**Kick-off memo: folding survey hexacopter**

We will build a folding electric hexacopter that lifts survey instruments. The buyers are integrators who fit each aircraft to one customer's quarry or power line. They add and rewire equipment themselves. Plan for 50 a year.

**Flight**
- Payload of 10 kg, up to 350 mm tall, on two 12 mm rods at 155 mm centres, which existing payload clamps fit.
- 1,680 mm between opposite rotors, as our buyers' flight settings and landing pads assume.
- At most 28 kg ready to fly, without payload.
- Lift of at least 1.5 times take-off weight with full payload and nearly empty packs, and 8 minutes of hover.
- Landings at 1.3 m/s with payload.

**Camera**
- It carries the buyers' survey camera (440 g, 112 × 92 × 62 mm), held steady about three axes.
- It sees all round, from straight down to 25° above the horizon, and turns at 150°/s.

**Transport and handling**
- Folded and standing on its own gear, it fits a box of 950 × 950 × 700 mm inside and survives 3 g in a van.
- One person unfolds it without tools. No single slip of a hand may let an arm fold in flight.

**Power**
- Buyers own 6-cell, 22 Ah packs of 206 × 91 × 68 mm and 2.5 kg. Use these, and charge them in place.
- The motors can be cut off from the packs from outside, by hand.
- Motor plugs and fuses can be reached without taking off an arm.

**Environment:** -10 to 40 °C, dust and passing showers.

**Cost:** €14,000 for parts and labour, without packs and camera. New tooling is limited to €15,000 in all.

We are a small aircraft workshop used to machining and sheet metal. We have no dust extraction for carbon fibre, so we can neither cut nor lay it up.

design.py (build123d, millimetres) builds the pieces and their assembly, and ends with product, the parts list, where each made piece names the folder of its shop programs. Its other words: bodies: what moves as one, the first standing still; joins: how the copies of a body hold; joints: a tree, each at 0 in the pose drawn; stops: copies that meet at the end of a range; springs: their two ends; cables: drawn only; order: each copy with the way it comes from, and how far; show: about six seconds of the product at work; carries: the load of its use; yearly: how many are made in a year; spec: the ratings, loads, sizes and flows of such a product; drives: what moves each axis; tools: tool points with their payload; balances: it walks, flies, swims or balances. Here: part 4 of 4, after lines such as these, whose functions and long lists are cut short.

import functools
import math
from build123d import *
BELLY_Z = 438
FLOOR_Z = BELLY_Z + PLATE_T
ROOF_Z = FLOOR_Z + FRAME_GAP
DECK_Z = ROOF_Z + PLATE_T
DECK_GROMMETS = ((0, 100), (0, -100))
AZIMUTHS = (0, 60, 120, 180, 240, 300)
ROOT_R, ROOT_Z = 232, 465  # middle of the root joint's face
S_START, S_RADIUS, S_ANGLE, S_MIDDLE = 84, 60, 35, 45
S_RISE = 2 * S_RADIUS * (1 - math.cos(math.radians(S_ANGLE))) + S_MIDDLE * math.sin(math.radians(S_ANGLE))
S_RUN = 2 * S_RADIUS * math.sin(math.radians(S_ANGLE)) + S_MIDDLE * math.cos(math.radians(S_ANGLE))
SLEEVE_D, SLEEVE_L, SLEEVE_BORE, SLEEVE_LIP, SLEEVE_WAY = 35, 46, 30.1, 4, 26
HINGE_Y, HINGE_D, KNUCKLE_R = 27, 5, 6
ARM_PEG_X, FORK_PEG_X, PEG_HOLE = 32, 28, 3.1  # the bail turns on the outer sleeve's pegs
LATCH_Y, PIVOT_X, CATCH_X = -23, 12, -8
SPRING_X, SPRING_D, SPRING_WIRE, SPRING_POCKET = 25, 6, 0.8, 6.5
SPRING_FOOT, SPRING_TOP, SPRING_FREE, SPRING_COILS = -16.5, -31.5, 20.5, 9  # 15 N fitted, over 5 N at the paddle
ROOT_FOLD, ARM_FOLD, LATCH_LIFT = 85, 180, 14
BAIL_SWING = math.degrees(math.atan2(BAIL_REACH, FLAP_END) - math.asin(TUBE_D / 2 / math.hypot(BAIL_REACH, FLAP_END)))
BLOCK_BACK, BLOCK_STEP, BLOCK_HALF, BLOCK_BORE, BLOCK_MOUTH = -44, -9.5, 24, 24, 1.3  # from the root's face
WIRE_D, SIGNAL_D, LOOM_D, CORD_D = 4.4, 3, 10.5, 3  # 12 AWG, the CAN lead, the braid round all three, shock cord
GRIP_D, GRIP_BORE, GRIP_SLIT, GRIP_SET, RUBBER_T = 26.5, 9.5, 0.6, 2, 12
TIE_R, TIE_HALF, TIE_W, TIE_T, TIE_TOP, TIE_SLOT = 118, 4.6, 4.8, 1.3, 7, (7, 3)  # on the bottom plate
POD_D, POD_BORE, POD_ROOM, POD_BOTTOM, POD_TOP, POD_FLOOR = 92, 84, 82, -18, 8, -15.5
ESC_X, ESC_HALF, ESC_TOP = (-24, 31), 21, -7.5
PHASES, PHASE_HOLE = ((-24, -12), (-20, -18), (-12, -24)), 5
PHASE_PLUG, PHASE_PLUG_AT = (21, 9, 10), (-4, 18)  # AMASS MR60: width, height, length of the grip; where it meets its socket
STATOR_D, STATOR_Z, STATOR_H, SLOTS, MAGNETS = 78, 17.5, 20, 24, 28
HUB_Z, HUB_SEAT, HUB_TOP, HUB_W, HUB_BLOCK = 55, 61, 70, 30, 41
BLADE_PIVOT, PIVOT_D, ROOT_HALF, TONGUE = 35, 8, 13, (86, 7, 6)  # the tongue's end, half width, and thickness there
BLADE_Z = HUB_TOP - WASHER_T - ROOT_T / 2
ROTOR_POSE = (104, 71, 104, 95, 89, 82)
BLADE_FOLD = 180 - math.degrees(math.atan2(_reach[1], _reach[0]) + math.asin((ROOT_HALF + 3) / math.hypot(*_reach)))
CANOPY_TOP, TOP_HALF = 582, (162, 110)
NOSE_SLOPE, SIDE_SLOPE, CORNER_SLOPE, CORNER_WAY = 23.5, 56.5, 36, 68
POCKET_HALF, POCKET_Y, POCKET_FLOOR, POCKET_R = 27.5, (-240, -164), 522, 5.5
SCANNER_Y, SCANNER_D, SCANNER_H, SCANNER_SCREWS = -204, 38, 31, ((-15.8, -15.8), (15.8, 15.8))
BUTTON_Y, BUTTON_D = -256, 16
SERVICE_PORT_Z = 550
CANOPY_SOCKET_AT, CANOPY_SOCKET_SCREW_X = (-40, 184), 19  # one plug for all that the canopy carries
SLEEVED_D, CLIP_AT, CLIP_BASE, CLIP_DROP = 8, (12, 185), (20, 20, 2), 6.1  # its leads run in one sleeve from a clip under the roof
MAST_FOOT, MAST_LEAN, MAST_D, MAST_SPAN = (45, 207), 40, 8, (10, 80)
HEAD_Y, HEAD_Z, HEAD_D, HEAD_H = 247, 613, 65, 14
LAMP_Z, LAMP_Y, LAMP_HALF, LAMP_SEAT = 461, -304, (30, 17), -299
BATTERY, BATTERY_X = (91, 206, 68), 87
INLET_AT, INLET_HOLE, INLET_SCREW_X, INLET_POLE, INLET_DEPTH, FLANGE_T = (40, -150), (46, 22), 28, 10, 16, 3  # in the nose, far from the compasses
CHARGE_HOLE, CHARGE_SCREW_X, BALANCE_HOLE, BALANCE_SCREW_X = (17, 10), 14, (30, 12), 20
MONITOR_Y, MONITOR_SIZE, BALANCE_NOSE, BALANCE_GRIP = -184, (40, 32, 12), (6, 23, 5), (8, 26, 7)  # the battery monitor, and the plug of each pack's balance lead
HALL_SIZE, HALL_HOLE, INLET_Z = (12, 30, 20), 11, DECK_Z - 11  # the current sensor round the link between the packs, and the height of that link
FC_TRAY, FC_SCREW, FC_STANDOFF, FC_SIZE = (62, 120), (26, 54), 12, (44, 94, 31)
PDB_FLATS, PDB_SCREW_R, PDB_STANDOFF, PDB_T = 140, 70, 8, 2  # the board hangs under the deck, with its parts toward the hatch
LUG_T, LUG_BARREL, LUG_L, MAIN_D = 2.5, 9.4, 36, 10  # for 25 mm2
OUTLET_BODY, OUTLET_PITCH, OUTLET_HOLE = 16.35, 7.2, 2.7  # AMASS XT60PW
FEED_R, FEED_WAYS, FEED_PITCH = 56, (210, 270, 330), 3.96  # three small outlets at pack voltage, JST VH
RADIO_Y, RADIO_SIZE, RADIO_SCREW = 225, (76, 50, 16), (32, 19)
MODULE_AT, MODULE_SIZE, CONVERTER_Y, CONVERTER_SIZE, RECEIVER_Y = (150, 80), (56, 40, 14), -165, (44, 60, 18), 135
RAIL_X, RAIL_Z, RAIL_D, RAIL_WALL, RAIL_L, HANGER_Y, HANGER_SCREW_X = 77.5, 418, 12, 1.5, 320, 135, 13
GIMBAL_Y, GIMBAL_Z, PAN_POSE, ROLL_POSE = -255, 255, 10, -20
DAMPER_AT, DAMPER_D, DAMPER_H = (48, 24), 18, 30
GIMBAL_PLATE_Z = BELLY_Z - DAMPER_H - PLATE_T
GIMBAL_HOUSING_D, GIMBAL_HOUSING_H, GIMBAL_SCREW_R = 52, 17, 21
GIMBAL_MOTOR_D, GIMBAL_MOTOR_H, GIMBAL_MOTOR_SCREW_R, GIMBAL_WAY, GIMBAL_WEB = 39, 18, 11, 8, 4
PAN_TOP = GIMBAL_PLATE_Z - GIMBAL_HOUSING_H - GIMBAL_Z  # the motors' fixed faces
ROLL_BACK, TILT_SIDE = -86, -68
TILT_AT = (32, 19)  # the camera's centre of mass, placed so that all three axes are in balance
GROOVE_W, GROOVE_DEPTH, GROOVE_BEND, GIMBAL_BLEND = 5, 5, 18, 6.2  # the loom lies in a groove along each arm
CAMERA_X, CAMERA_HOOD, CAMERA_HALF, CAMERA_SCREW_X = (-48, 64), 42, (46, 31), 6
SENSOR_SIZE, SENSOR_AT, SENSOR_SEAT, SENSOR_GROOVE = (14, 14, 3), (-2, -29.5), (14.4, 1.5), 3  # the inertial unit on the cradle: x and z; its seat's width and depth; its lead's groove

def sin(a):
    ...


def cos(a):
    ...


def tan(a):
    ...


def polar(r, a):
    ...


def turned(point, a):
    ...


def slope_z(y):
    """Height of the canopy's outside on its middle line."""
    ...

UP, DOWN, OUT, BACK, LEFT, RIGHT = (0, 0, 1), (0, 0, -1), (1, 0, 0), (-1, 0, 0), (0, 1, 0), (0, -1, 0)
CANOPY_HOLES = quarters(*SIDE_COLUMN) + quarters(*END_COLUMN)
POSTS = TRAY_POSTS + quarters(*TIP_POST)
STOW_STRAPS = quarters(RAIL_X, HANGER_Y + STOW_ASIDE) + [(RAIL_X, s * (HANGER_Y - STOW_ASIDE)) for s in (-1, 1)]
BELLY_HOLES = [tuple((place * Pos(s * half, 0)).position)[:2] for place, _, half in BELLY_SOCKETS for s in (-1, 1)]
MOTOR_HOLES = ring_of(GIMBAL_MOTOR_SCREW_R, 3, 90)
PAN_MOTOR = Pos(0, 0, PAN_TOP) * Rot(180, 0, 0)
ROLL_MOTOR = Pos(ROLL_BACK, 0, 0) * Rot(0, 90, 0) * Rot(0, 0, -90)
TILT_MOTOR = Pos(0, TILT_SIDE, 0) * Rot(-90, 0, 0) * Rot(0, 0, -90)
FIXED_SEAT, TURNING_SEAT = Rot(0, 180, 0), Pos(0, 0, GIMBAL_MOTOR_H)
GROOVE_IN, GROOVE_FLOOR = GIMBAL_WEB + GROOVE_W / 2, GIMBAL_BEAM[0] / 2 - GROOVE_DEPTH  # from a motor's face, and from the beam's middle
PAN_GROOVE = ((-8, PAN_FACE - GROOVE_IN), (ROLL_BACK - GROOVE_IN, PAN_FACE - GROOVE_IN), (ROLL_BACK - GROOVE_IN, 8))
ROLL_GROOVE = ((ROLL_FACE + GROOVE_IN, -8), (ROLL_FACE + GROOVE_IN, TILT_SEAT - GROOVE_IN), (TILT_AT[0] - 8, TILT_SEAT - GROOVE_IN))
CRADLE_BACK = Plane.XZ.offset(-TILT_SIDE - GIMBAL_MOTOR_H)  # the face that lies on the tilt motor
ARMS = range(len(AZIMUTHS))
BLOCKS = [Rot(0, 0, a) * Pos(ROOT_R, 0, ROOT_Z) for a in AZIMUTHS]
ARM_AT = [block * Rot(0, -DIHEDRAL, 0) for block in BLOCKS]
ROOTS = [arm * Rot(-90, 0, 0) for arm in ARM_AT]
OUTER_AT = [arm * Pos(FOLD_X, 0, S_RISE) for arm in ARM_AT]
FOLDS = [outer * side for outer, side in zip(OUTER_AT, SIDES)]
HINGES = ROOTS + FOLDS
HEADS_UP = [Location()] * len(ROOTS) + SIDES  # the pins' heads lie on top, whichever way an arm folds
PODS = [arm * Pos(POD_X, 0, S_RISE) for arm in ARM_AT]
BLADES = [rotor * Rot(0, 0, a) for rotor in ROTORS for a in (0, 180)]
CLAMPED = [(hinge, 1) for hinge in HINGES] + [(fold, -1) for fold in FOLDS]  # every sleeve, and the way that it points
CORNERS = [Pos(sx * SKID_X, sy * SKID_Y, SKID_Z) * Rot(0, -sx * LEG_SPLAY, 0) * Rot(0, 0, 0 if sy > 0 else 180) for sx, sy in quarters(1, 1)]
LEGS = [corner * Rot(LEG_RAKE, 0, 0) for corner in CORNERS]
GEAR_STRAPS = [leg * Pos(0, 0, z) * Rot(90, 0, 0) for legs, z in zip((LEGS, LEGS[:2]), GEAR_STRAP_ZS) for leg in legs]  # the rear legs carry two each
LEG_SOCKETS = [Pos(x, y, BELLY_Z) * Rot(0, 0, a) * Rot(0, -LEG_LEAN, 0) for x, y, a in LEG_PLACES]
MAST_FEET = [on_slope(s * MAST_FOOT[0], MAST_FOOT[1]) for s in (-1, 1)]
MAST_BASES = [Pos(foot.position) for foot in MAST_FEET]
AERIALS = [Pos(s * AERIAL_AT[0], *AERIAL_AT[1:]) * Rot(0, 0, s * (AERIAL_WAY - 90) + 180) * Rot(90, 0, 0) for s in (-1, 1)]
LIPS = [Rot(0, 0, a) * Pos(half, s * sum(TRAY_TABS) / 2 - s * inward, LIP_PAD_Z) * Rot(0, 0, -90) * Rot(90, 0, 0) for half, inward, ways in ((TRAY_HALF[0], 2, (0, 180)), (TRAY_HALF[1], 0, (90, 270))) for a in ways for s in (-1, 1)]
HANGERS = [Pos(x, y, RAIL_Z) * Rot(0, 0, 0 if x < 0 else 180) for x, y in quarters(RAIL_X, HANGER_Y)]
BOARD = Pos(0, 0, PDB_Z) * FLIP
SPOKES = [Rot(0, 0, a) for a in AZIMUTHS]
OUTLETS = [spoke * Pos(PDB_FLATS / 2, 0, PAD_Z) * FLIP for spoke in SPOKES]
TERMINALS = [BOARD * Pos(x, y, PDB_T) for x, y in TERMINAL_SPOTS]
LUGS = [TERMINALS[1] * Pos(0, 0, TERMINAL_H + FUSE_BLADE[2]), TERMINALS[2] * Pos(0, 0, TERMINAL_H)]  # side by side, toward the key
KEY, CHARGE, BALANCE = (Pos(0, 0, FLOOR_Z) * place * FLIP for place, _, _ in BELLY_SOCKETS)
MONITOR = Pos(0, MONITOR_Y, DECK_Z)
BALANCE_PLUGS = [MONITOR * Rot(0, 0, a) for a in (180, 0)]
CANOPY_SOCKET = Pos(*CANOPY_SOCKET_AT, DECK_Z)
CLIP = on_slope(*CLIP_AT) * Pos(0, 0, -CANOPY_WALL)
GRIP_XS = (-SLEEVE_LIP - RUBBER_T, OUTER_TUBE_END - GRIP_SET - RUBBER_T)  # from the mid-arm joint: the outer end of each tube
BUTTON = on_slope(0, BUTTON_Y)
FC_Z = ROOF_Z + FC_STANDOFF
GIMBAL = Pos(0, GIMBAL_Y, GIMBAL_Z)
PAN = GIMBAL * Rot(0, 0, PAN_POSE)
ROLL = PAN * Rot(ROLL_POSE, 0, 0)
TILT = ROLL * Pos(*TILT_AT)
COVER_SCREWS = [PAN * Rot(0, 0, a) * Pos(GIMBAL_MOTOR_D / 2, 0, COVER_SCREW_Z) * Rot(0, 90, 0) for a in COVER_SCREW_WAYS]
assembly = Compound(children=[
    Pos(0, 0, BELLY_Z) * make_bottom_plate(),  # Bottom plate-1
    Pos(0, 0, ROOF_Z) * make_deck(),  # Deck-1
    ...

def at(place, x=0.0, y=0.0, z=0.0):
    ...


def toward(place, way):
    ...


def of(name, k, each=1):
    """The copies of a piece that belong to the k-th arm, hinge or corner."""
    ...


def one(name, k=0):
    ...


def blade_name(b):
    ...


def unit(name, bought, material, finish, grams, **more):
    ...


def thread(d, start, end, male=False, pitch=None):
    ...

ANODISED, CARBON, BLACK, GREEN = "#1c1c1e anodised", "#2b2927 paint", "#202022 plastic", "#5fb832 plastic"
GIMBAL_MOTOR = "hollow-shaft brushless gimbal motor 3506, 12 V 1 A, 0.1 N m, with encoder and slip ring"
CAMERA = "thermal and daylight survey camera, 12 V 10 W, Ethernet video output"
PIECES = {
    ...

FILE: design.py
    **unit("Aerial socket", "coaxial bulkhead socket M6 x 0.75", "brass", "brass", 4, threads=[thread(6, (0, 0, 16), (0, 0, 0), True, 0.75)]),
    **unit("Aerial", "paddle antenna 2.4 GHz", "ABS", BLACK, 14, threads=[thread(6, (0, 0, 0), (0, 0, 7), pitch=0.75)]),
    **unit("Scanner", "scanning laser rangefinder 38 mm, 5 V 1 W", "ABS", "black plastic", 42), **unit("Service socket", "service socket XT30, 5 V", "PA6", "#d8b23a plastic", 1),
    **unit("Arming button", "panel push button 16 mm, momentary, domed, 3 A", "ABS", "black plastic", 10, threads=[thread(BUTTON_D, (0, 0, -11), (0, 0, 0), True, 1)]),
    **unit("Button nut", "panel nut M16 x 1", "brass", "nickel", 2.4, threads=[thread(BUTTON_D, (0, 0, 0), (0, 0, 3), pitch=1)]),
    **unit("Damper", "rubber gimbal damper 18 x 30, two M3 inserts", "rubber", "black rubber", 7, threads=[thread(3, (0, 0, 0), (0, 0, 6)), thread(3, (0, 0, DAMPER_H), (0, 0, DAMPER_H - 6))]),
    **unit("Gimbal controller", "three-axis gimbal controller 12 V 3 x 1 A, with video pass-through and an input for the inertial sensor", "FR4", "black plastic", 12),
    **unit("Gimbal sensor", "inertial sensor 5 V 0.1 W, three gyroscopes and three accelerometers, potted, CAN", "FR4", "black plastic", 1.2),
    **unit("Gimbal stator", GIMBAL_MOTOR, "aluminium", ANODISED, 42, threads=[thread(2.5, (-x, y, 0), (-x, y, 5)) for x, y in MOTOR_HOLES]),
    **unit("Gimbal rotor", GIMBAL_MOTOR, "aluminium", ANODISED, 30, threads=[thread(2.5, (x, y, GIMBAL_MOTOR_H), (x, y, GIMBAL_MOTOR_H - 5)) for x, y in MOTOR_HOLES]),
    **unit("Camera body", CAMERA, "aluminium", "#d2481f paint", 330, threads=[thread(4, (CAMERA_SCREW_X, 0, s * CAMERA_HALF[1]), (CAMERA_SCREW_X, 0, s * (CAMERA_HALF[1] - 8))) for s in (-1, 1)]),
    **unit("Camera front", CAMERA, "aluminium", "black paint", 110),
}

BODIES, JOINS, JOINTS, STOPS, SPRINGS, DRIVES = {"frame": ["Bottom plate-1"]}, [], [], [], [], []


def hinge(name, on, moves, place, x=0.0, y=0.0, **more):
    JOINTS.append({"name": name, "type": "hinge", "on": on, "moves": moves, "at": at(place, x, y), "axis": toward(place, UP), **more})


def stop(joint, angle, first, second):
    STOPS.append({"joint": joint, "at": angle, "between": [first, second]})


def sleeve_parts(h):
    """The arm sleeve of hinge h, with all that is fixed in it."""
    return of("Arm sleeve", h) + of("Hinge bush", h, 2) + of("Clamp screw", h, 2) + of("Latch pin", h) + of("Latch clip", h) + of("Latch spring", h)


for k in ARMS:
    n, inner, outer, rotor = k + 1, f"inner arm {k + 1}", f"outer arm {k + 1}", f"rotor {k + 1}"
    BODIES[inner] = sleeve_parts(k) + of("Inner tube", k) + of("Fork sleeve", k) + of("Clamp screw", 12 + k, 2) + of("Peg screw", k, 2) + of("Peg screw", 6 + k, 2) + of("Catch cam", 6 + k) + of("Catch screw", 6 + k) + of("Hinge pin", 6 + k) + of("Hinge clip", 6 + k) + of("Stow catch", k) + of("Loom grip", 2 * k)
    BODIES[outer] = sleeve_parts(6 + k) + of("Loom grip", 2 * k + 1) + [c for name, each in (("Bail bush", 2), ("Bail washer", 2), ("Bail screw", 2), ("Outer tube", 1), ("Pod base", 1), ("Pod bush", 1), ("Clamp cap", 1), ("Cap screw", 4), ("Pod peg", 1), ("Speed controller", 1), ("Phase plug", 1), ("Controller screw", 2), ("Motor carrier", 1), ("Pod screw", 4), ("Stator", 1), ("Stator winding", 1), ("Bearing outer ring", 2)) for c in of(name, k, each)]
    BODIES[rotor] = [c for name, each in (("Motor bell", 1), ("Motor shaft", 1), ("Magnet ring", 1), ("Bearing inner ring", 2), ("Preload spring", 1), ("Bearing spacer", 1), ("Shaft circlip", 1), ("Hub", 1), ("Hub screw", 4), ("Hub plate", 1), ("Hub cover", 1), ("Blade washer", 4), ("Blade spring", 2), ("Pivot bush", 2), ("Blade screw", 2), ("Blade nut", 2)) for c in of(name, k, each)]
    BODIES[f"bail {n}"] = of("Safety bail", k)
    # To stow an arm: blades along the tube, the outer arm square, the root down, and the outer arm home once the root has reached 65 degrees.
    # The latches hold an arm straight. Folded, it snaps onto the stow catch, and a stow strap from the rails binds the outer tube
    # to the inner tube, 190 from the hinge: 150 N, or over 4 g. The root hangs on its stop,
    # and a gear strap binds the arm to the leg beside it or to the skid below
    freed = {rotor: 90 - ROTOR_POSE[k], f"blade {n}a": 90, f"blade {n}b": -90, f"bail {n}": round(BAIL_SWING, 1), f"fold latch {n}": LATCH_LIFT, f"root latch {n}": LATCH_LIFT}
    hinge(f"root {n}", "frame", inner, ROOTS[k], 0, HINGE_Y, range=[0, ROOT_FOLD], after={**freed, f"fold {n}": 90}, holds_by=[one("Latch lever", k), one("Catch cam", k)])
    hinge(f"fold {n}", inner, outer, FOLDS[k], 0, HINGE_Y, range=[0, ARM_FOLD], after={**freed, f"root {n}": 65}, holds_by=[one("Latch lever", 6 + k), one("Catch cam", 6 + k)])
    hinge(f"bail {n}", outer, f"bail {n}", FOLDS[k], ARM_PEG_X, 0, range=[0, round(BAIL_SWING, 1)], holds_by=[one("Bail washer", 2 * k), one("Safety bail", k)])
    stop(f"bail {n}", 0, one("Safety bail", k), one("Latch lever", 6 + k))
    stop(f"bail {n}", round(BAIL_SWING, 1), one("Safety bail", k), one("Outer tube", k))
    for h, joint, body, mate, end, first in ((k, "root", inner, one("Root block", k), ROOT_FOLD, {}), (6 + k, "fold", outer, one("Fork sleeve", k), ARM_FOLD, {"after": {f"bail {n}": round(BAIL_SWING, 1)}})):
        latch = f"{joint} latch {n}"
        BODIES[latch] = of("Latch lever", h)
        hinge(latch, body, latch, HINGES[h], PIVOT_X, LATCH_Y, range=[0, LATCH_LIFT], **first)
        stop(latch, 0, one("Latch lever", h), one("Catch cam", h))
        stop(latch, LATCH_LIFT, one("Latch lever", h), one("Arm sleeve", h))
        stop(f"{joint} {n}", 0, one("Arm sleeve", h), mate)
        stop(f"{joint} {n}", end, one("Arm sleeve", h), mate)
        SPRINGS.append({"copy": one("Latch spring", h), "from": [body, at(HINGES[h], SPRING_X, SPRING_FOOT)], "to": [latch, at(HINGES[h], SPRING_X, SPRING_TOP)]})
        JOINS += [[bush, one("Arm sleeve", h), "press"] for bush in of("Hinge bush", h, 2)]
    hinge(rotor, outer, rotor, PODS[k])
    # 100 rpm/V gives 0.095 N m/A: 28 A rated, 60 A peak; 4,000 rpm
    DRIVES.append({"joint": rotor, "by": [one("Stator", k), one("Magnet ring", k)], "rated": 2.6, "peak": 5.6, "speed": 24000, "brake": False})
    for b in (2 * k, 2 * k + 1):
        name, fold = f"blade {n}{'ab'[b % 2]}", round(BLADE_FOLD, 1)
        BODIES[name] = [blade_name(b), one("Blade tang", b)]
        JOINS.append([blade_name(b), one("Blade tang", b), "overmould"])
        hinge(name, rotor, name, BLADES[b] * Pos(0, 0, BLADE_Z), BLADE_PIVOT, 0, range=[-fold, fold], holds_by=[one("Blade washer", 2 * b), blade_name(b)])
        for end in (-fold, fold):
            stop(name, end, blade_name(b), one("Hub", k))
    JOINS += [[one("Arm sleeve", k), one("Inner tube", k), "clamp"], [one("Fork sleeve", k), one("Inner tube", k), "clamp"], [one("Arm sleeve", 6 + k), one("Outer tube", k), "clamp"], [one("Pod base", k), one("Outer tube", k), "clamp"]]
    JOINS += [[one("Stator", k), one("Motor carrier", k), "glue"], [one("Magnet ring", k), one("Motor bell", k), "glue"], [one("Motor shaft", k), one("Motor bell", k), "press"], [one("Pod bush", k), one("Pod base", k), "press"]]
    JOINS += [[one("Stow catch", k), one("Fork sleeve", k), "glue"], [one("Hub cover", k), one("Hub plate", k), "press"], [one("Loom tie", k), "Bottom plate-1", "tie"], [one("Stow strap", k), one("Payload rail", STOW_STRAPS[k][0] < 0), "tie"]]
    JOINS += [[grip, one(tube, k), "press"] for grip, tube in zip(of("Loom grip", k, 2), ("Inner tube", "Outer tube"))]
    # The outer rings are pressed in with retaining compound. The inner rings slide on the shaft; the wave spring loads one bearing against the other with 80 N, and thrust adds to the lower one
    JOINS += [[ring, one("Motor carrier", k), "press"] for ring in of("Bearing outer ring", k, 2)]
    # Plugs hold by their sprung contacts and are pulled by hand, here, at the batteries and at the key
    JOINS += [[one("Pod socket", k), "Distribution board-1", "solder"], [one("Pod plug", k), one("Pod socket", k), "press"], [one("Phase plug", k), one("Speed controller", k), "press"], [one("Board standoff", k), "Deck-1", "press"]]
    JOINS += [[one("Clinch nut", k), "Bottom plate-1", "press"], [one("Clinch nut", 6 + k), "Deck-1", "press"]]

BODIES["pan"] = ["Pan arm-1", "Pan cover-1", "Gimbal rotor-1", "Gimbal stator-2"] + of("Cover screw", 0, len(COVER_SCREWS)) + of("Gimbal screw", 1, 3) + of("Gimbal screw", 3, 3)
BODIES["roll"] = ["Roll arm-1", "Gimbal rotor-2", "Gimbal stator-3"] + of("Gimbal screw", 2, 3) + of("Gimbal screw", 4, 3)
BODIES["tilt"] = ["Camera cradle-1", "Gimbal sensor-1", "Gimbal rotor-3", "Camera body-1", "Camera front-1"] + of("Cradle screw", 0, 3) + of("Camera screw", 0, 2)
hinge("pan", "frame", "pan", PAN)
hinge("roll", "pan", "roll", ROLL * Rot(0, 90, 0), range=[-45 - ROLL_POSE, 45 - ROLL_POSE])
hinge("tilt", "roll", "tilt", TILT * Rot(-90, 0, 0), range=[-30, 90])
DRIVES += [{"joint": joint, "by": [one("Gimbal stator", k), one("Gimbal rotor", k)], "rated": 0.06, "peak": 0.1, "speed": 180, "brake": False} for k, joint in enumerate(("pan", "roll", "tilt"))]

for k in range(2):
    JOINS += [[one("Mast", k), one("Mast foot", k), "glue"], [one("Head seat", k), one("Mast", k), "glue"], [one("Satellite head", k), one("Head seat", k), "glue"]]
    JOINS += [[one("Power module", k), "Bottom plate-1", "glue"], [one("Battery plug", k), one("Battery socket", k), "press"], [one("Balance plug", k), "Battery monitor-1", "press"], [one("Battery pad", k), one("Battery tray", k), "glue"]]
    JOINS += [[strap, one("Battery", k), "tie"] for strap in of("Battery strap", k, 2)] + [[pad, one("Battery tray", k), "glue"] for pad in of("Lip pad", k, len(LIPS))]
for k in range(4):
    JOINS += [[one("Rail hanger", k), "Payload rail-1" if k in (0, 3) else "Payload rail-2", "clamp"], [one("Tray standoff", k), "Deck-1", "press"]]
JOINS += [[terminal, "Distribution board-1", "solder"] for terminal in of("Power terminal", 0, len(TERMINALS))] + [[spacer, "Canopy gasket-1", "press"] for spacer in of("Rim spacer", 0, len(CANOPY_HOLES))]
JOINS += [["Loop key-1", "Key socket-1", "press"], ["Canopy plug-1", "Canopy socket-1", "press"]]
# Every screw in tapped metal is set with medium threadlocker, but for those of the terminals, the canopy and the hatch, and those with a lock nut
# The legs' socket screws are of class 12.9, and the clinch nuts and standoffs of hardened steel, for the hard sheet; the phase leads are sealed in their holes with silicone
BANDS = ("Side band A-1", "Side band B-1", "Side band A-2", "Side band B-2", "Tail band-1", "Tail band-1", "Nose band-1", "Nose band-1")
# The band's ends are sealed to the root blocks with silicone, and the terminals are varnished once they are tight
# The inserts are melted in
JOINS += [[one("Band insert", k), band, "press"] for k, band in enumerate(BANDS)]
# The lens is bedded in silicone and the electronic units lie on adhesive tape, so all come off again
JOINS += [[a, b, "glue"] for a, b in (("Scanner pocket-1", "Canopy-1"), ("Canopy gasket-1", "Deck-1"), ("Lamp lens-1", "Nose band-1"), ("Service socket-1", "Scanner pocket-1"), ("Flight controller-1", "Controller tray-1"), ("Converter-1", "Bottom plate-1"), ("Receiver-1", "Deck-1"), ("Gimbal controller-1", "Gimbal plate-1"),
                                      ("Gimbal sensor-1", "Camera cradle-1"), ("Battery monitor-1", "Deck-1"), ("Current sensor-1", "Deck-1"), ("Loom clip-1", "Canopy-1"))]


# Supply rails, and what hangs on them
#   44.4 V, 360 A peak, 60 to 110 A in hover: two 6S packs in series, the loop key under the belly, the 300 A fuse; 25 mm2 leads to the board's M8 terminals.
#     The key goes in last and comes out first: without it nothing beyond the packs is live. Plus and minus run side by side in the nose, away from the compasses.
#     A Hall sensor round the link between the packs gives the flight controller the current, by which it also corrects the compasses.
#     It is set to bring a burst back to 180 A after 3 s, for the sake of the main plugs.
#   Each pack's balance and thermistor lead plugs into the battery monitor, which reports every cell by CAN: a low cell or a hot pack brings the aircraft home.
#     The packs' own protection cuts only the charge, never the rotors' supply. They are charged in place by a 12S balance charger, at the fused charge socket
#     on the packs' side of the key and at the balance socket beside it, which has all 13 taps and both thermistors.
#   Each rotor: a 60 A fuse, XT60 outlet, two 12 AWG wires, 80 A controller in the pod, MR60 plug and three phase leads; a CAN lead from the flight controller.
#   12 V, 8 A: the converter, behind its own 5 A fuse; lamp 0.06 A, radio 0.7 A, camera 0.8 A, gimbal motors and encoders 3.2 A peak: 4.8 A.
#   5 V, 3 A, twice: two power modules, each behind its own 5 A fuse; either feeds flight controller, monitor, current sensor, satellite heads, receiver, scanner and service socket.
#   The three small outlets all carry pack voltage, so their plugs may change places. The camera's video runs by Ethernet through the slip rings to the radio.
#   The gimbal's controller holds the camera still by the inertial sensor on the cradle, whose supply and CAN pass the slip rings in the control lead.
#   The arming button and the receiver's stop switch make the flight controller stop all six drives; pulling the key cuts their power.
CABLES, WORLD = [], Location()
RED_WIRE, BLACK_WIRE, GREY_WIRE = "red rubber", "black rubber", "grey rubber"


def via(body, place, point, way):
    return [body, at(place, *point), toward(place, Vector(way).normalized())]


def fixed(*points):
    return [via("frame", WORLD, point, way) for point, way in points]


def cable(d, finish, points):
    CABLES.append({"d": d, "finish": finish, "through": points})


# Each loom is held at three places: by the tie on the bottom plate, and by a grip in each tube's outer end, so no fold pulls on a plug.
# A bight between tie and root pays out some 37 mm toward the root's 40, and a coil in the outer tube 135 mm for the mid joint's 85.
# A shock cord across each draws the loom back as the arm opens, and a braid covers it through both joints.
BUNDLE = ((2.3, -1.3), (-2.3, -1.3), (0, 2))  # plus, minus and CAN, about the loom's middle
TIE_Z, BIGHT_R, BIGHT_SIDE = FLOOR_Z + 3.5, 16.5, (1, 1, -1, -1, 1, -1)
BIGHT_START = ROOT_R + BLOCK_BACK - 4 * BIGHT_R - 1
COIL_R, COIL_TURNS, BRAID_END = 10, 5, 90
COIL_PITCH = (GRIP_XS[1] - BRAID_END) / COIL_TURNS


def bight(k, y, z):
    """From the tie out to one side, rising, and back in line with the root block."""
    side, rise = BIGHT_SIDE[k], (ROOT_Z - TIE_Z) / 4
    points = [via("frame", SPOKES[k], (TIE_R, y, TIE_Z + z), OUT)]
    for q, (across, a) in enumerate(((1, 90), (2, 0), (1, -90), (0, 0))):
        dx, dy = polar(y, side * a + 90)
        points.append(via("frame", SPOKES[k], (BIGHT_START + BIGHT_R * (q + 1) + dx, side * across * BIGHT_R + dy, TIE_Z + rise * (q + 1) + z), (*polar(1, side * a), 0.2 * (q < 3))))
    return points


def up_the_arm(k, y, z):
    """From the root block to the speed controller."""
    inner, outer, arm, slant = f"inner arm {k + 1}", f"outer arm {k + 1}", ARM_AT[k], (cos(S_ANGLE), 0, sin(S_ANGLE))
    middle, phase = (S_START + S_RUN / 2 - z * sin(S_ANGLE), y, S_RISE / 2 + z * cos(S_ANGLE)), math.degrees(math.atan2(z, y))
    points = [via(inner, arm, (SLEEVE_L, y, z), OUT), via(inner, arm, (S_START, y, z), OUT), via(inner, arm, middle, slant), via(inner, arm, (S_START + S_RUN, y, S_RISE + z), OUT), via(inner, OUTER_AT[k], (-SLEEVE_LIP, y, z), OUT)]
    points.append(via(outer, OUTER_AT[k], (BRAID_END, y, z), OUT))
    for q in range(2, 4 * COIL_TURNS - 1):  # the first and the last turn open out from the bundle
        a, spread, turns = phase + 90 * q, COIL_R - math.hypot(y, z), min(q, 4 * COIL_TURNS - q) / 4
        r, opening = COIL_R - spread * max(1 - turns, 0), math.copysign(spread, 2 * COIL_TURNS - q) * (turns < 1)
        points.append(via(outer, OUTER_AT[k], (BRAID_END + COIL_PITCH * q / 4, *polar(r, a)), (COIL_PITCH, *turned((opening, 2 * math.pi * r), a))))
    return points + [via(outer, OUTER_AT[k], (GRIP_XS[1] + x, y, z), OUT) for x in (0, RUBBER_T)] + [via(outer, PODS[k], (ESC_X[0], y, POD_FLOOR + 4.5 + z), OUT)]


def through_deck(end, slot, r=6):
    """From the flight controller's front (-1) or rear (1) down through a grommet."""
    x, y = polar(r, 60 * slot)
    return fixed(((2.5 * x, end * FC_SIZE[1] / 2, FC_Z + 12 + y / 2), (0, end, 0)), ((x, end * (DECK_GROMMETS[0][1] + y), ROOF_Z + 1), DOWN))

for k, (end, slot) in enumerate(((1, 5), (1, 0), (1, 3), (1, 4), (-1, 3), (-1, 0))):
    inner, outer, spoke, side, way = f"inner arm {k + 1}", f"outer arm {k + 1}", SPOKES[k], BIGHT_SIDE[k], math.copysign(1, cos(AZIMUTHS[k]))
    for (y, z), finish in zip(BUNDLE, (RED_WIRE, BLACK_WIRE)):
        cable(WIRE_D, finish, [via("frame", OUTLETS[k], (14, -math.copysign(OUTLET_PITCH / 2, y), 4.1), OUT), via("frame", spoke, (101, y, 456), (0.25, 0, -1))] + bight(k, y, z) + up_the_arm(k, y, z))
    along = fixed(((way * 20, 94, 472), (way, 0, 0)), ((way * 52, 82, 477), (way, -0.6, 0))) if AZIMUTHS[k] % 180 == 0 else []
    cable(SIGNAL_D, GREY_WIRE, through_deck(end, slot) + along + [via("frame", spoke, (96, side * 24, 469), (0.2, -side, -0.3))] + bight(k, *BUNDLE[2]) + up_the_arm(k, *BUNDLE[2]))
    cable(LOOM_D, "black plastic", [via("frame", BLOCKS[k], (BLOCK_BACK, 0, 0), OUT), via(inner, ARM_AT[k], (SLEEVE_L, 0, 0), OUT)])
    cable(LOOM_D, "black plastic", [via(inner, OUTER_AT[k], (-SLEEVE_LIP, 0, 0), OUT), via(outer, OUTER_AT[k], (BRAID_END, 0, 0), OUT)])
    cable(CORD_D, BLACK_WIRE, [via("frame", spoke, (r, -side * 6, z), (3, 0, 1)) for r, z in ((TIE_R + TIE_W / 2, TIE_Z), (ROOT_R + BLOCK_BACK, ROOT_Z))])
    cable(CORD_D, BLACK_WIRE, [via(outer, OUTER_AT[k], (x, 0, 0), OUT) for x in (BRAID_END, GRIP_XS[1])])
    for x, y in PHASES:  # long enough to hold the motor beside the pod while its plug goes in
        low, back = ESC_TOP + PHASE_PLUG[1] / 2, PHASE_PLUG_AT[0] + PHASE_PLUG[2]
        cable(3.5, BLACK_WIRE, [via(outer, PODS[k], *step) for step in (((x, y, STATOR_Z - 4), DOWN), ((x, y, low + 11), DOWN), ((x + 11, y, low), OUT), ((back + 4, y, low), OUT), ((back + 4 - y, 0, low), LEFT), ((back + 4, -y, low), BACK), ((back, -y, low), BACK))])

# The main harness: series link; plus through the key to the fuse, with minus beside it; the charge socket's pair and the balance socket's lead
POLE_X, INLET_FRONT, INLET_BACK, BELLY_LEAD = INLET_AT[0] + INLET_POLE, INLET_AT[1] - INLET_HOLE[1] / 2, INLET_AT[1] + INLET_HOLE[1] / 2, -11
LUG_ENDS = [via("frame", lug, (LUG_L, 0, LUG_BARREL / 2), BACK) for lug in LUGS]
cable(MAIN_D, RED_WIRE, fixed(*[((s * (INLET_AT[0] - INLET_HOLE[0] / 2), INLET_AT[1], INLET_Z), OUT) for s in (-1, 1)]))
cable(MAIN_D, RED_WIRE, fixed(((POLE_X, INLET_BACK, INLET_Z), LEFT), ((76, -99, 472), (1, 0.5, -0.1))) + [via("frame", KEY, (-INLET_POLE, -INLET_HOLE[1] / 2, BELLY_LEAD), LEFT)])
cable(MAIN_D, RED_WIRE, [via("frame", KEY, (INLET_POLE, -INLET_HOLE[1] / 2, BELLY_LEAD), RIGHT)] + LUG_ENDS[:1])
cable(MAIN_D, BLACK_WIRE, fixed(((-POLE_X, INLET_BACK, INLET_Z), LEFT), ((-12, -108, 458), (1, 0, -0.3)), ((38, -108, 460), (1, 0.2, 0.15)), ((84, -84, 463), (1, 0.65, 0)), ((103, -52, 465), LEFT)) + LUG_ENDS[1:])
for s, finish, end in ((-1, BLACK_WIRE, [((-INLET_AT[0] - INLET_HOLE[0] / 2, INLET_AT[1], INLET_Z), OUT)]), (1, RED_WIRE, [((-62, -168, 475), (1, -0.3, 0)), ((30, -181, 475), OUT), ((POLE_X, INLET_FRONT, INLET_Z), LEFT)])):
    cable(WIRE_D, finish, [via("frame", CHARGE, (CHARGE_HOLE[0] / 2, s * 2.3, BELLY_LEAD), OUT)] + fixed(((-106 - s * 2.3, -118 - s, 467), (0.4, -1, 0.4)), *end))
cable(6, GREY_WIRE, [via("frame", MONITOR, (0, MONITOR_SIZE[1] / 2, MONITOR_SIZE[2] / 2), LEFT)] + fixed(((0, -121, 504), LEFT), ((*DECK_GROMMETS[1], ROOF_Z + 1), DOWN), ((-20, -99, 463), BACK), ((-62, -94, 465), (-1, 0.4, 0)))
      + [via("frame", BALANCE, (BALANCE_HOLE[0] / 2, 0, BELLY_LEAD), BACK)])
cable(2.5, GREY_WIRE, [via("frame", MONITOR, (8, MONITOR_SIZE[1] / 2, 8), LEFT)] + fixed(((12, -120, 494), LEFT), ((19, -FC_SIZE[1] / 2, FC_Z + 6), LEFT)))
cable(2.5, GREY_WIRE, through_deck(-1, 1) + fixed(((3, -118, 470), RIGHT), ((3, INLET_AT[1] + HALL_SIZE[1] / 2, 470), RIGHT)))


def round_the_hatch(r):
    """Along the floor from nose to tail, under the looms."""
    return fixed(((r - 68, -140, FLOOR_Z + 2), LEFT), *[((*polar(r, a), FLOOR_Z + 2), (*polar(1, a + 90), 0)) for a in (-60, -20, 20, 60)], ((r - 76, 140, FLOOR_Z + 2), LEFT))


def into_sleeve(x, z):
    """Where a lead of the canopy enters the sleeve of the service loop."""
    return [via("frame", CLIP, (x, -CLIP_BASE[1] / 2, z - CLIP_DROP), LEFT)]


CONVERTER_IN, CONVERTER_OUT, RADIO_IN, LEAD_Z = CONVERTER_Y + CONVERTER_SIZE[1] / 2, CONVERTER_Y - CONVERTER_SIZE[1] / 2, RADIO_Y - RADIO_SIZE[1] / 2, FLOOR_Z + 7
MODULE_IN = MODULE_AT[0] - MODULE_SIZE[0] / 2
for s, finish in ((-1, BLACK_WIRE), (1, RED_WIRE)):
    x, y, module = s * INLET_AT[0], INLET_AT[1], s * MODULE_IN
    for pole, colour in ((-INLET_POLE, BLACK_WIRE), (INLET_POLE, RED_WIRE)):
        cable(MAIN_D, colour, fixed(((x + s * 16 + pole, -BATTERY[1] / 2, DECK_Z + 65), RIGHT), ((x + pole, y, DECK_Z + 28), DOWN)))
    cable(4, "white rubber", fixed(((s * (BATTERY_X + 8), -BATTERY[1] / 2, DECK_Z + 55), RIGHT), ((s * 76, -156, 505), (-s * 0.5, -1, -0.7))) + [via("frame", BALANCE_PLUGS[s > 0], (MONITOR_SIZE[0] / 2 + BALANCE_GRIP[0], 0, MONITOR_SIZE[2] / 2), BACK)])
    to_converter = [((*polar(100 - s * 1.1, a), FLOOR_Z + 2), (*polar(1, a + 90), 0)) for a in (110, 155, 200, 245)] + [((-s * 1.1, CONVERTER_IN, LEAD_Z), RIGHT)]
    for a, end in zip(FEED_WAYS, ([((-MODULE_IN, MODULE_AT[1] - 2 * s, LEAD_Z), BACK)], to_converter, [((MODULE_IN, MODULE_AT[1] + 2 * s, LEAD_Z), OUT)])):
        feed = BOARD * Rot(0, 0, a) * Pos(FEED_R, -s * FEED_PITCH / 2, PDB_T)
        cable(2, finish, [via("frame", feed, *step) for step in (((0, 0, 0), UP), ((0, 0, 16), UP), ((10, 0, 26), OUT))] + fixed(*end))
    cable(1.6, finish, fixed(((-16 + s, CONVERTER_OUT, LEAD_Z), RIGHT), ((-22 + s, GIMBAL_Y, 456), RIGHT), ((s * 1.25, LAMP_SEAT + 12, LAMP_Z), RIGHT), ((s * 1.25, LAMP_SEAT, LAMP_Z), RIGHT)))
    cable(2, finish, fixed(((CONVERTER_SIZE[0] / 2, CONVERTER_Y + 12 - s, LEAD_Z), (1, 1, 0))) + round_the_hatch(98 + s * 1.1) + fixed(((22 + s * 1.1, RADIO_IN, LEAD_Z), LEFT)))
    cable(2, finish, fixed(((s * 1.5, CONVERTER_OUT, LEAD_Z + 5), RIGHT), ((s * 1.5, GIMBAL_Y + 16, LEAD_Z + 5), RIGHT), ((s * 1.5, GIMBAL_Y + 2, BELLY_Z), DOWN), ((s * 1.5, GIMBAL_Y + 2, GIMBAL_PLATE_Z), DOWN)))
    cable(SIGNAL_D, BLACK_WIRE, through_deck(1, 2 - (s > 0)) + fixed(((s * 20, 108, 470), (s, 0, 0)), ((s * 104, 96, 470), (s, -0.2, 0)), ((module + s * 6, MODULE_AT[1] + 10, FLOOR_Z + MODULE_SIZE[2]), DOWN)))
    aerial, mast = AERIALS[s > 0], MAST_BASES[s > 0] * Rot(-MAST_LEAN, 0, 0)
    cable(2, BLACK_WIRE, fixed(((s * RADIO_SIZE[0] / 2, RADIO_Y + 8, FLOOR_Z + 9), (s, 0, 0)), ((s * 74, 262, 454), (s * 0.2, 1, 0))) + [via("frame", aerial, (0, 0, -10), UP)])
    mast_top = (HEAD_Z - slope_z(MAST_FOOT[1])) / cos(MAST_LEAN)  # each head's lead is threaded down its mast before it is crimped into the canopy's plug
    cable(3.5, BLACK_WIRE, [via("frame", mast, (0, 0, z), DOWN) for z in (mast_top, -6)] + fixed(((s * MAST_FOOT[0], 172, 532), (0, -1, 0.4)), ((s * MAST_FOOT[0] / 2 + CLIP_AT[0] / 2, 152, 547), (-s, 0, 0.2))) + into_sleeve(s * 1.8, -1.3))
cable(SIGNAL_D, GREY_WIRE, through_deck(-1, 2) + fixed(((-10, -126, 465), (-0.1, -1, -0.1)), ((-11, -165, 463), RIGHT), ((-2, GIMBAL_Y + 22, 463), RIGHT), ((-2, GIMBAL_Y - 2, BELLY_Z), DOWN), ((-2, GIMBAL_Y - 2, GIMBAL_PLATE_Z), DOWN)))
cable(SIGNAL_D, "blue rubber", fixed(((2, GIMBAL_Y - 2, GIMBAL_PLATE_Z), UP), ((2, GIMBAL_Y - 2, BELLY_Z), UP), ((14, GIMBAL_Y + 18, 457), (0.6, 1, 0)), ((34, CONVERTER_OUT, FLOOR_Z + 2), LEFT)) + round_the_hatch(102) + fixed(((26, RADIO_IN, LEAD_Z), LEFT)))
cable(SIGNAL_D, GREY_WIRE, through_deck(1, 0, 0) + fixed(((-2, 116, 461), (-0.2, 1, -0.4)), ((-12, RADIO_IN, LEAD_Z), LEFT)))
cable(2.5, GREY_WIRE, fixed(((19, FC_SIZE[1] / 2, FC_Z + 6), LEFT), ((19, RECEIVER_Y - 13, DECK_Z + 6), LEFT)))
cable(6, BLACK_WIRE, [via("frame", CANOPY_SOCKET, (0, -8, 5), RIGHT)] + fixed(((-10, 112, FC_Z + 22), (0.35, -1, 0.2)), ((0, 19, FC_Z + 26), RIGHT)))
# The leads of scanner, service socket and button are taped along the canopy's roof
for x, start in ((0, fixed(((0, SCANNER_Y, POCKET_FLOOR), DOWN), ((0, SCANNER_Y + 18, 504), LEFT), ((0, -140, 534), (0, 0.4, 1)))), (4, fixed(((0, POCKET_Y[1] + 8, SERVICE_PORT_Z), LEFT))),
                 (-4, [via("frame", BUTTON, (0, 0, -18), DOWN)] + fixed(((-4, -232, 492), LEFT), ((-6, -202, 500), (0, 1, 0.15)), ((-6, -170, 505), (0, 1, 0.3)), ((-4, -136, 534), (0, 0.4, 1))))):
    roof = [((x + shift, y, CANOPY_TOP - 5), LEFT) for shift, y in ((0, 20 - TOP_HALF[1]), (CLIP_AT[0], TOP_HALF[1] - 20))] + [((x + CLIP_AT[0], 130, slope_z(130) - 7), (0, 1, -tan(NOSE_SLOPE)))]
    cable(2.5, BLACK_WIRE, start + fixed(*roof) + into_sleeve(0.6 * x, 1.5))
# The service loop lies coiled over the tail of the deck. It is 350 long, so the canopy rises 250, far clear of the packs, and its plug is pulled in plain sight
LOOP_Y, LOOP_R = CANOPY_SOCKET_AT[1] + 18, -CANOPY_SOCKET_AT[0]
LOOP_TURN = [((x, LOOP_Y + y, z), (y, -x, 0.1 * LOOP_R * (z > 490))) for (x, y), z in zip((polar(LOOP_R, 180 - 90 * q) for q in range(5)), (489, 489, 492, 498, 504))]
cable(SLEEVED_D, "black plastic", fixed(*LOOP_TURN, ((-14, LOOP_Y + 28, 513), (1, 0, 0.3))) + [via("frame", CLIP, (0, s * CLIP_BASE[1] / 2, -CLIP_DROP), RIGHT) for s in (1, -1)])
# The gimbal's two flat leads, one for power and one for control and video, end on each side of every slip ring.
# So they never move in an arm; they are bedded in silicone in its groove and in the holes at its ends
GROOVE_MIDDLE, FLAT_T, FLAT_SIDE = GROOVE_FLOOR + GROOVE_W / 2, 2, 1.1


def into_groove(seat, mouth, corner):
    """From a motor's shaft through the arm's web, and along its groove to the bend."""
    way, inside = (corner - mouth).normalized(), seat.origin + seat.z_dir * GROOVE_IN
    aside = (mouth + way * 1.5 - inside).normalized()
    return [(seat.origin, seat.z_dir), (inside + aside * GROOVE_IN, aside), (mouth + way * 9, way), (corner - way * GROOVE_BEND, way)]


def along_groove(body, place, start, points, end):
    first, corner, last = (Vector(p) for p in points)
    steps = into_groove(Plane(start), first, corner) + [(point, -way) for point, way in into_groove(Plane(end), last, corner)[::-1]]
    cable(FLAT_T, BLACK_WIRE, [via(body, place, tuple(point), way) for point, way in steps])


for side in (-FLAT_SIDE, FLAT_SIDE):
    cable(FLAT_T, BLACK_WIRE, [via("frame", GIMBAL, (0, side, z), DOWN) for z in (PAN_TOP + GIMBAL_HOUSING_H - 8, PAN_TOP)])
    along_groove("pan", PAN * Pos(0, side), PAN_MOTOR * TURNING_SEAT, [(x, GROOVE_MIDDLE, z) for x, z in PAN_GROOVE], ROLL_MOTOR * FIXED_SEAT)
    along_groove("roll", ROLL * Pos(0, 0, side), ROLL_MOTOR * TURNING_SEAT, [(x, y, -GROOVE_MIDDLE) for x, y in ROLL_GROOVE], Pos(*TILT_AT) * TILT_MOTOR * FIXED_SEAT)
    cable(FLAT_T, BLACK_WIRE, [via("tilt", TILT, (0, y, side), LEFT) for y in (TILT_SIDE + GIMBAL_MOTOR_H, -CAMERA_HALF[0])])
SENSOR_LEAD = ((2.5, 0, (0, -1, -0.3)), (-4, -SENSOR_SEAT[1] / 2, RIGHT), (SENSOR_AT[1] + SENSOR_SIZE[1] / 2, -SENSOR_SEAT[1] / 2, RIGHT))  # flat, from the last slip ring along its groove
cable(1, BLACK_WIRE, [via("tilt", TILT * CRADLE_BACK.location, (0, along, depth), way) for along, depth, way in SENSOR_LEAD])


def put(copies, way=None, travel=30, place=WORLD, **more):
    step = {"put": copies if isinstance(copies, list) else [copies], **more}
    return step if way is None else {**step, "from": toward(place, way), "travel": travel}


def group(name, *steps):
    return {"group": name, "steps": list(steps)}


def both_sides(name, k, place):
    """Two copies that go in from opposite sides."""
    return [put(copy, way, 15, place) for copy, way in zip(of(name, k, 2), (UP, DOWN))]


def catch_steps(h):
    """The cam is set when the arm is built: its screw is slackened, and it is turned until the latch shuts tight."""
    return [put(of("Catch cam", h), RIGHT, 15, HINGES[h]), put(of("Catch screw", h), UP, 40, HINGES[h] * HEADS_UP[h])]


def pinned(h):
    """The pin of hinge h, its clip, and the latch."""
    up = HINGES[h] * HEADS_UP[h]
    return [put(of("Hinge pin", h), UP, 42, up), put(of("Hinge clip", h), BACK, 12, up), put(of("Latch spring", h), RIGHT, 25, HINGES[h]), put(of("Latch lever", h), RIGHT, 25, HINGES[h]),
            put(of("Latch pin", h), UP, 40, up), put(of("Latch clip", h), RIGHT, 10, HINGES[h])]


def bushed(h):
    return [put(copy, way, 20, HINGES[h]) for copy, way in zip(of("Hinge bush", h, 2), (DOWN, UP))]


def arm_steps(k):
    pod, fold, root, n = PODS[k], FOLDS[k], ROOTS[k], k + 1
    lower, upper = ([one("Bearing outer ring", b), one("Bearing inner ring", b)] for b in (2 * k, 2 * k + 1))
    return [
        group(f"bell {n}", put(of("Motor bell", k)), put(of("Magnet ring", k), DOWN, 30, pod), put(of("Motor shaft", k), UP, 55, pod)),
        group(f"motor {n}", put(of("Motor carrier", k)), put(lower, DOWN, 15, pod), put(upper, UP, 15, pod), put(of("Stator", k) + of("Stator winding", k), UP, 30, pod), put(of("Preload spring", k), UP, 10, pod),
              put(f"@bell {n}", UP, 40, pod), put(of("Bearing spacer", k), DOWN, 10, pod), put(of("Shaft circlip", k), DOWN, 10, pod)),
        group(f"pod {n}", put(of("Pod base", k)), put(of("Pod bush", k), BACK, 55, pod), put(of("Speed controller", k), UP, 30, pod), put(of("Controller screw", k, 2), DOWN, 10, pod), put(of("Phase plug", k), OUT, 10, pod), put(f"@motor {n}", UP, 15, pod), put(of("Pod screw", k, 4), DOWN, 35, pod)),
        group(f"outer {n}", put(of("Arm sleeve", 6 + k)), *bushed(6 + k), put(of("Outer tube", k), OUT, 50, fold), put(of("Safety bail", k), RIGHT, 45, fold), *both_sides("Bail washer", k, fold), *both_sides("Bail bush", k, fold), *both_sides("Bail screw", k, fold), put(of("Clamp screw", 6 + k, 2), UP, 25, fold),
              put(of("Loom grip", 2 * k + 1), OUT, 20, fold), put(f"@pod {n}", OUT, 50, pod), put(of("Clamp cap", k), DOWN, 25, pod), put(of("Pod peg", k), DOWN, 10, pod), put(of("Cap screw", k, 4), DOWN, 25, pod)),
        group(f"block {n}", put(of("Root block", k)), *catch_steps(k)),
        group(f"arm {n}", put(of("Arm sleeve", k)), *bushed(k), put(of("Inner tube", k), OUT, 50, root), *both_sides("Peg screw", k, root), put(of("Clamp screw", k, 2), UP, 25, root),
              put(of("Loom grip", 2 * k), OUT, 20, fold), put(of("Fork sleeve", k), OUT, 50, fold), put(of("Stow catch", k), UP, 15, fold), *both_sides("Peg screw", 6 + k, fold), put(of("Clamp screw", 12 + k, 2), UP, 25, fold), *catch_steps(6 + k),
              put(f"@outer {n}", OUT, 20, fold), *pinned(6 + k), put(f"@block {n}", BACK, 20, root), *pinned(k)),
    ]


def propeller_steps(k):
    """The propeller is built and balanced aside, and goes on and off by its four hub screws."""
    pod, washers, blades = PODS[k], of("Blade washer", k, 4), (2 * k, 2 * k + 1)
    return [
        *[group(f"blade {b + 1}", put(one("Blade tang", b)), put(blade_name(b), UP, 15, pod)) for b in blades],
        group(f"propeller {k + 1}", put(of("Hub", k)), put(of("Pivot bush", k, 2), UP, 15, pod), put(of("Blade spring", k, 2), UP, 15, pod), put(washers[0::2], UP, 15, pod), *[put(f"@blade {b + 1}", UP, 15, pod) for b in blades], put(washers[1::2], UP, 10, pod),
              put(of("Hub plate", k), UP, 10, pod), put(of("Blade screw", k, 2), UP, 30, pod), put(of("Blade nut", k, 2), DOWN, 10, pod)),
        put(f"@propeller {k + 1}", UP, 10, pod), put(of("Hub screw", k, 4), UP, 30, pod), put(of("Hub cover", k), UP, 10, pod),
    ]


LEG_NAMES = ("Leg A-1", "Leg B-1", "Leg A-2", "Leg B-2")
JOINS += [[one("Gear strap", k), LEG_NAMES[k % 4], "tie"] for k in range(len(GEAR_STRAPS))]


def gear_steps(side, corners):
    steps = [put(one("Skid", side))]
    for c in corners:
        screws = of("Elbow screw", c, 4)
        steps += [put(one("Elbow", c), LEFT, 55, CORNERS[c]), put(LEG_NAMES[c], UP, 45, LEGS[c]), put(screws[0::2], OUT, 12, CORNERS[c]), put(screws[1::2], BACK, 12, CORNERS[c])]
        steps += [put(one("Leg socket", c), UP, 50, LEGS[c]), put(one("Leg bolt", c), LEFT, 45, LEG_SOCKETS[c]), put(one("Leg nut", c), RIGHT, 15, LEG_SOCKETS[c])]
    rail = [put(one("Payload rail", side))]
    for c in corners:
        rail += [put(one("Rail hanger", c), LEFT if c < 2 else RIGHT, 45), put(one("Rail screw", c), BACK, 20, HANGERS[c]), put(one("Rail nut", c), OUT, 12, HANGERS[c])]
    return [group(f"gear {side + 1}", *steps), group(f"rail {side + 1}", *rail)]


def gimbal_motor(k):
    return [one("Gimbal stator", k), one("Gimbal rotor", k)]


def every(name, count):
    return of(name, 0, count)


ORDER = [
    put("Bottom plate-1"), put(every("Clinch nut", 6), UP, 5), put("Grommet-1", UP, 10),
    put(every("Frame post", len(POSTS)), UP, 10), put(every("Post screw", len(POSTS)), DOWN, 12),
    *gear_steps(0, (0, 3)), *gear_steps(1, (1, 2)),
    put(["@gear 1"], DOWN, 20), put(["@gear 2"], DOWN, 20), put(every("Leg block", 4), UP, 10), put(every("Socket screw", 16), UP, 55),
    put(["@rail 1"], DOWN, 20), put(["@rail 2"], DOWN, 20), put(every("Hanger screw", 8), UP, 12),
    put(every("Power module", 2), UP, 45), put("Converter-1", UP, 45), put("Radio-1", UP, 45), put(every("Radio screw", 4), DOWN, 10),
    group("nose", put("Nose band-1"), put(of("Band insert", 3, 2), UP, 10), put("Lamp board-1", RIGHT, 10), put(every("Lamp screw", 2), RIGHT, 12), put("Lamp lens-1", RIGHT, 10)),
    group("tail", put("Tail band-1"), put(of("Band insert", 2, 2), UP, 10), *[step for k in range(2) for step in (put(one("Aerial socket", k), DOWN, 20, AERIALS[k]), put(one("Aerial nut", k), UP, 15, AERIALS[k]))]),
    put("@nose", UP, 45), put("@tail", UP, 45), put(list(BANDS[:4]), UP, 45), put(every("Band insert", 4), UP, 10), put(every("Band screw", 12), DOWN, 12),
    *[step for k in ARMS for step in (*arm_steps(k), put(f"@arm {k + 1}", UP, 70), put(of("Root screw", k, 4), DOWN, 10), put(one("Loom tie", k), in_place="tied"))],
    group("gimbal", put("Gimbal housing-1"), put(gimbal_motor(0), DOWN, 10), put(of("Gimbal screw", 0, 3), UP, 25), put("Pan arm-1", DOWN, 10), put(of("Gimbal screw", 3, 3), DOWN, 35),
          put("Pan cover-1", DOWN, 10), *[put(one("Cover screw", k), UP, 12, place) for k, place in enumerate(COVER_SCREWS)],
          put(gimbal_motor(1), OUT, 10, ROLL), put(of("Gimbal screw", 1, 3), BACK, 25, ROLL), put("Roll arm-1", OUT, 10, ROLL), put(of("Gimbal screw", 4, 3), OUT, 20, ROLL),
          put(gimbal_motor(2), LEFT, 10, ROLL), put(of("Gimbal screw", 2, 3), RIGHT, 25, ROLL), group("cradle", put("Camera cradle-1"), put("Gimbal sensor-1", RIGHT, 10, ROLL)), put("@cradle", LEFT, 10, ROLL), put(every("Cradle screw", 3), LEFT, 12, ROLL),
          put(["Camera body-1", "Camera front-1"], LEFT, 70, ROLL), *both_sides("Camera screw", 0, ROLL),
          group("gimbal top", put("Gimbal plate-1"), put("Gimbal controller-1", DOWN, 10), put(every("Damper", 4), UP, 10), put(of("Damper screw", 1, 4), DOWN, 10)), put("@gimbal top", UP, 15), put(every("Housing screw", 3), UP, 12)),
    put("@gimbal", DOWN, 15), put(every("Damper screw", 4), UP, 10),
    group("board", put("Distribution board-1"), put(every("Pod socket", 6), DOWN, 10), put(every("Power terminal", 3), DOWN, 10)),
    # The whole main harness hangs on the deck, and is made up with it on the bench; its three belly sockets are seated as the deck is lowered
    group("deck", put("Deck-1"), put(every("Tray standoff", 4), DOWN, 15), put(every("Board standoff", 6), UP, 12), put(of("Clinch nut", 1, 6), DOWN, 5), put(["Grommet-2", "Grommet-3"], UP, 10),
          put(every("Battery socket", 2), UP, 20), put("Canopy socket-1", UP, 10), put(every("Inlet screw", 6), UP, 12), put("Current sensor-1", DOWN, 25),
          put("@board", DOWN, 15), put(every("Board screw", 6), DOWN, 10), put("Main fuse-1", DOWN, 15), put(every("Cable lug", 2), DOWN, 10), put(every("Terminal washer", 3), DOWN, 5), put(every("Terminal screw", 3), DOWN, 15)),
    put(["Key socket-1", "Charge socket-1", "Balance socket-1"], UP, 20), put(every("Belly screw", len(BELLY_HOLES)), DOWN, 10),
    put("@deck", UP, 50), put(of("Root screw", 1, 24), UP, 10), put(every("Block screw", 16), UP, 10), put(every("Battery tray", 2), UP, 20), put(of("Post screw", 1, len(POSTS)), UP, 12),
    *[put(one("Pod plug", k), path=[[9 * v for v in toward(spoke, OUT)], [0, 0, -39], [45 * v for v in toward(spoke, BACK)], [0, 0, -60]]) for k, spoke in enumerate(SPOKES)],
    put("Board hatch-1", path=[[0, 0, -10], [-200, 0, 0], [0, 0, -60]]), put(every("Hatch screw", 6), DOWN, 10),
    put("Controller tray-1", UP, 20), put(every("Tray screw", 4), UP, 10), put("Flight controller-1", UP, 20), put("Receiver-1", UP, 20), put("Battery monitor-1", UP, 20), put("Canopy gasket-1", UP, 45), put(every("Rim spacer", len(CANOPY_HOLES)), UP, 10),
    put(every("Battery pad", 2), UP, 20), put(every("Lip pad", 2 * len(LIPS)), UP, 15), put(every("Battery", 2), UP, 30), put(every("Battery strap", 4), in_place="threaded"), put(every("Battery plug", 2), UP, 15),
    *[put(one("Balance plug", k), OUT, 10, place) for k, place in enumerate(BALANCE_PLUGS)], put("Canopy plug-1", LEFT, 12),
    group("canopy", put("Canopy-1"), put("Loom clip-1", DOWN, 15, CLIP), put("Scanner pocket-1", DOWN, 60), put("Service socket-1", LEFT, 6), put("Scanner seal-1", UP, 45), put("Scanner-1", UP, 45), put(every("Scanner screw", 2), UP, 40), put("Arming button-1", UP, 22, BUTTON), put("Button nut-1", DOWN, 18, BUTTON),
          put(every("Mast foot", 2), UP, 10, MAST_FEET[0]), put(every("Foot screw", 4), UP, 12, MAST_FEET[0]), put(every("Foot nut", 4), DOWN, 10, MAST_FEET[0]),
          put(every("Mast", 2), UP, 25, Rot(-MAST_LEAN, 0, 0)), put(every("Head seat", 2), UP, 25, Rot(-MAST_LEAN, 0, 0)), put(every("Satellite head", 2), UP, 10)),
    put("@canopy", UP, 90), put(every("Canopy screw", 8), UP, 12), *[put(one("Aerial", k), UP, 12, AERIALS[k]) for k in range(2)],
    *[step for k in ARMS for step in propeller_steps(k)],
    put(every("Stow strap", len(STOW_STRAPS)), in_place="tied"), put(every("Gear strap", len(GEAR_STRAPS)), in_place="tied"), put("Loop key-1", DOWN, 15),
]


def flying(turns, **more):
    """All six rotors after so many turns; those at 0, 120 and 240 degrees run anticlockwise."""
    return {**{f"rotor {k + 1}": 360 * turns * (-1) ** k for k in ARMS}, **more}


SHOW = [
    {"move": flying(1, roll=-ROLL_POSE), "seconds": 1, "steady": True},
    {"move": flying(3, pan=-90 - PAN_POSE, tilt=20), "seconds": 1.2, "steady": True},
    {"move": flying(6, roll=-ROLL_POSE - 25, tilt=80), "seconds": 1.2, "steady": True},
    {"move": flying(9, pan=-180, roll=-ROLL_POSE, tilt=35), "seconds": 1.2, "steady": True},
    {"move": flying(13, pan=0, roll=0, tilt=0), "seconds": 1.6, "steady": True},
]

THRUST = 138  # N from each rotor at 4,000 rpm and 4.9 N m; the six lift over twice the weight with payload

product = {
    "name": "Folding hexacopter",
    "yearly": 50,
    "pieces": PIECES,
    "bodies": BODIES,
    "joins": JOINS,
    "joints": JOINTS,
    "stops": STOPS,
    "springs": SPRINGS,
    "drives": DRIVES,
    "tools": [{"on": "Payload rail-1", "at": [0, 0, RAIL_Z], "payload_kg": 10}],
    "balances": True,
    "cables": CABLES,
    "order": ORDER,
    "show": SHOW,
    "carries": [{"on": ["Payload rail-1", "Payload rail-2"], "newtons": 100}],
    "spec": {"grams": 21900, "volts": 44.4, "loads": [{"on": "Hub-1", "newtons": THRUST, "way": toward(PODS[0], UP), "at": at(PODS[0], z=HUB_TOP)}]},
}
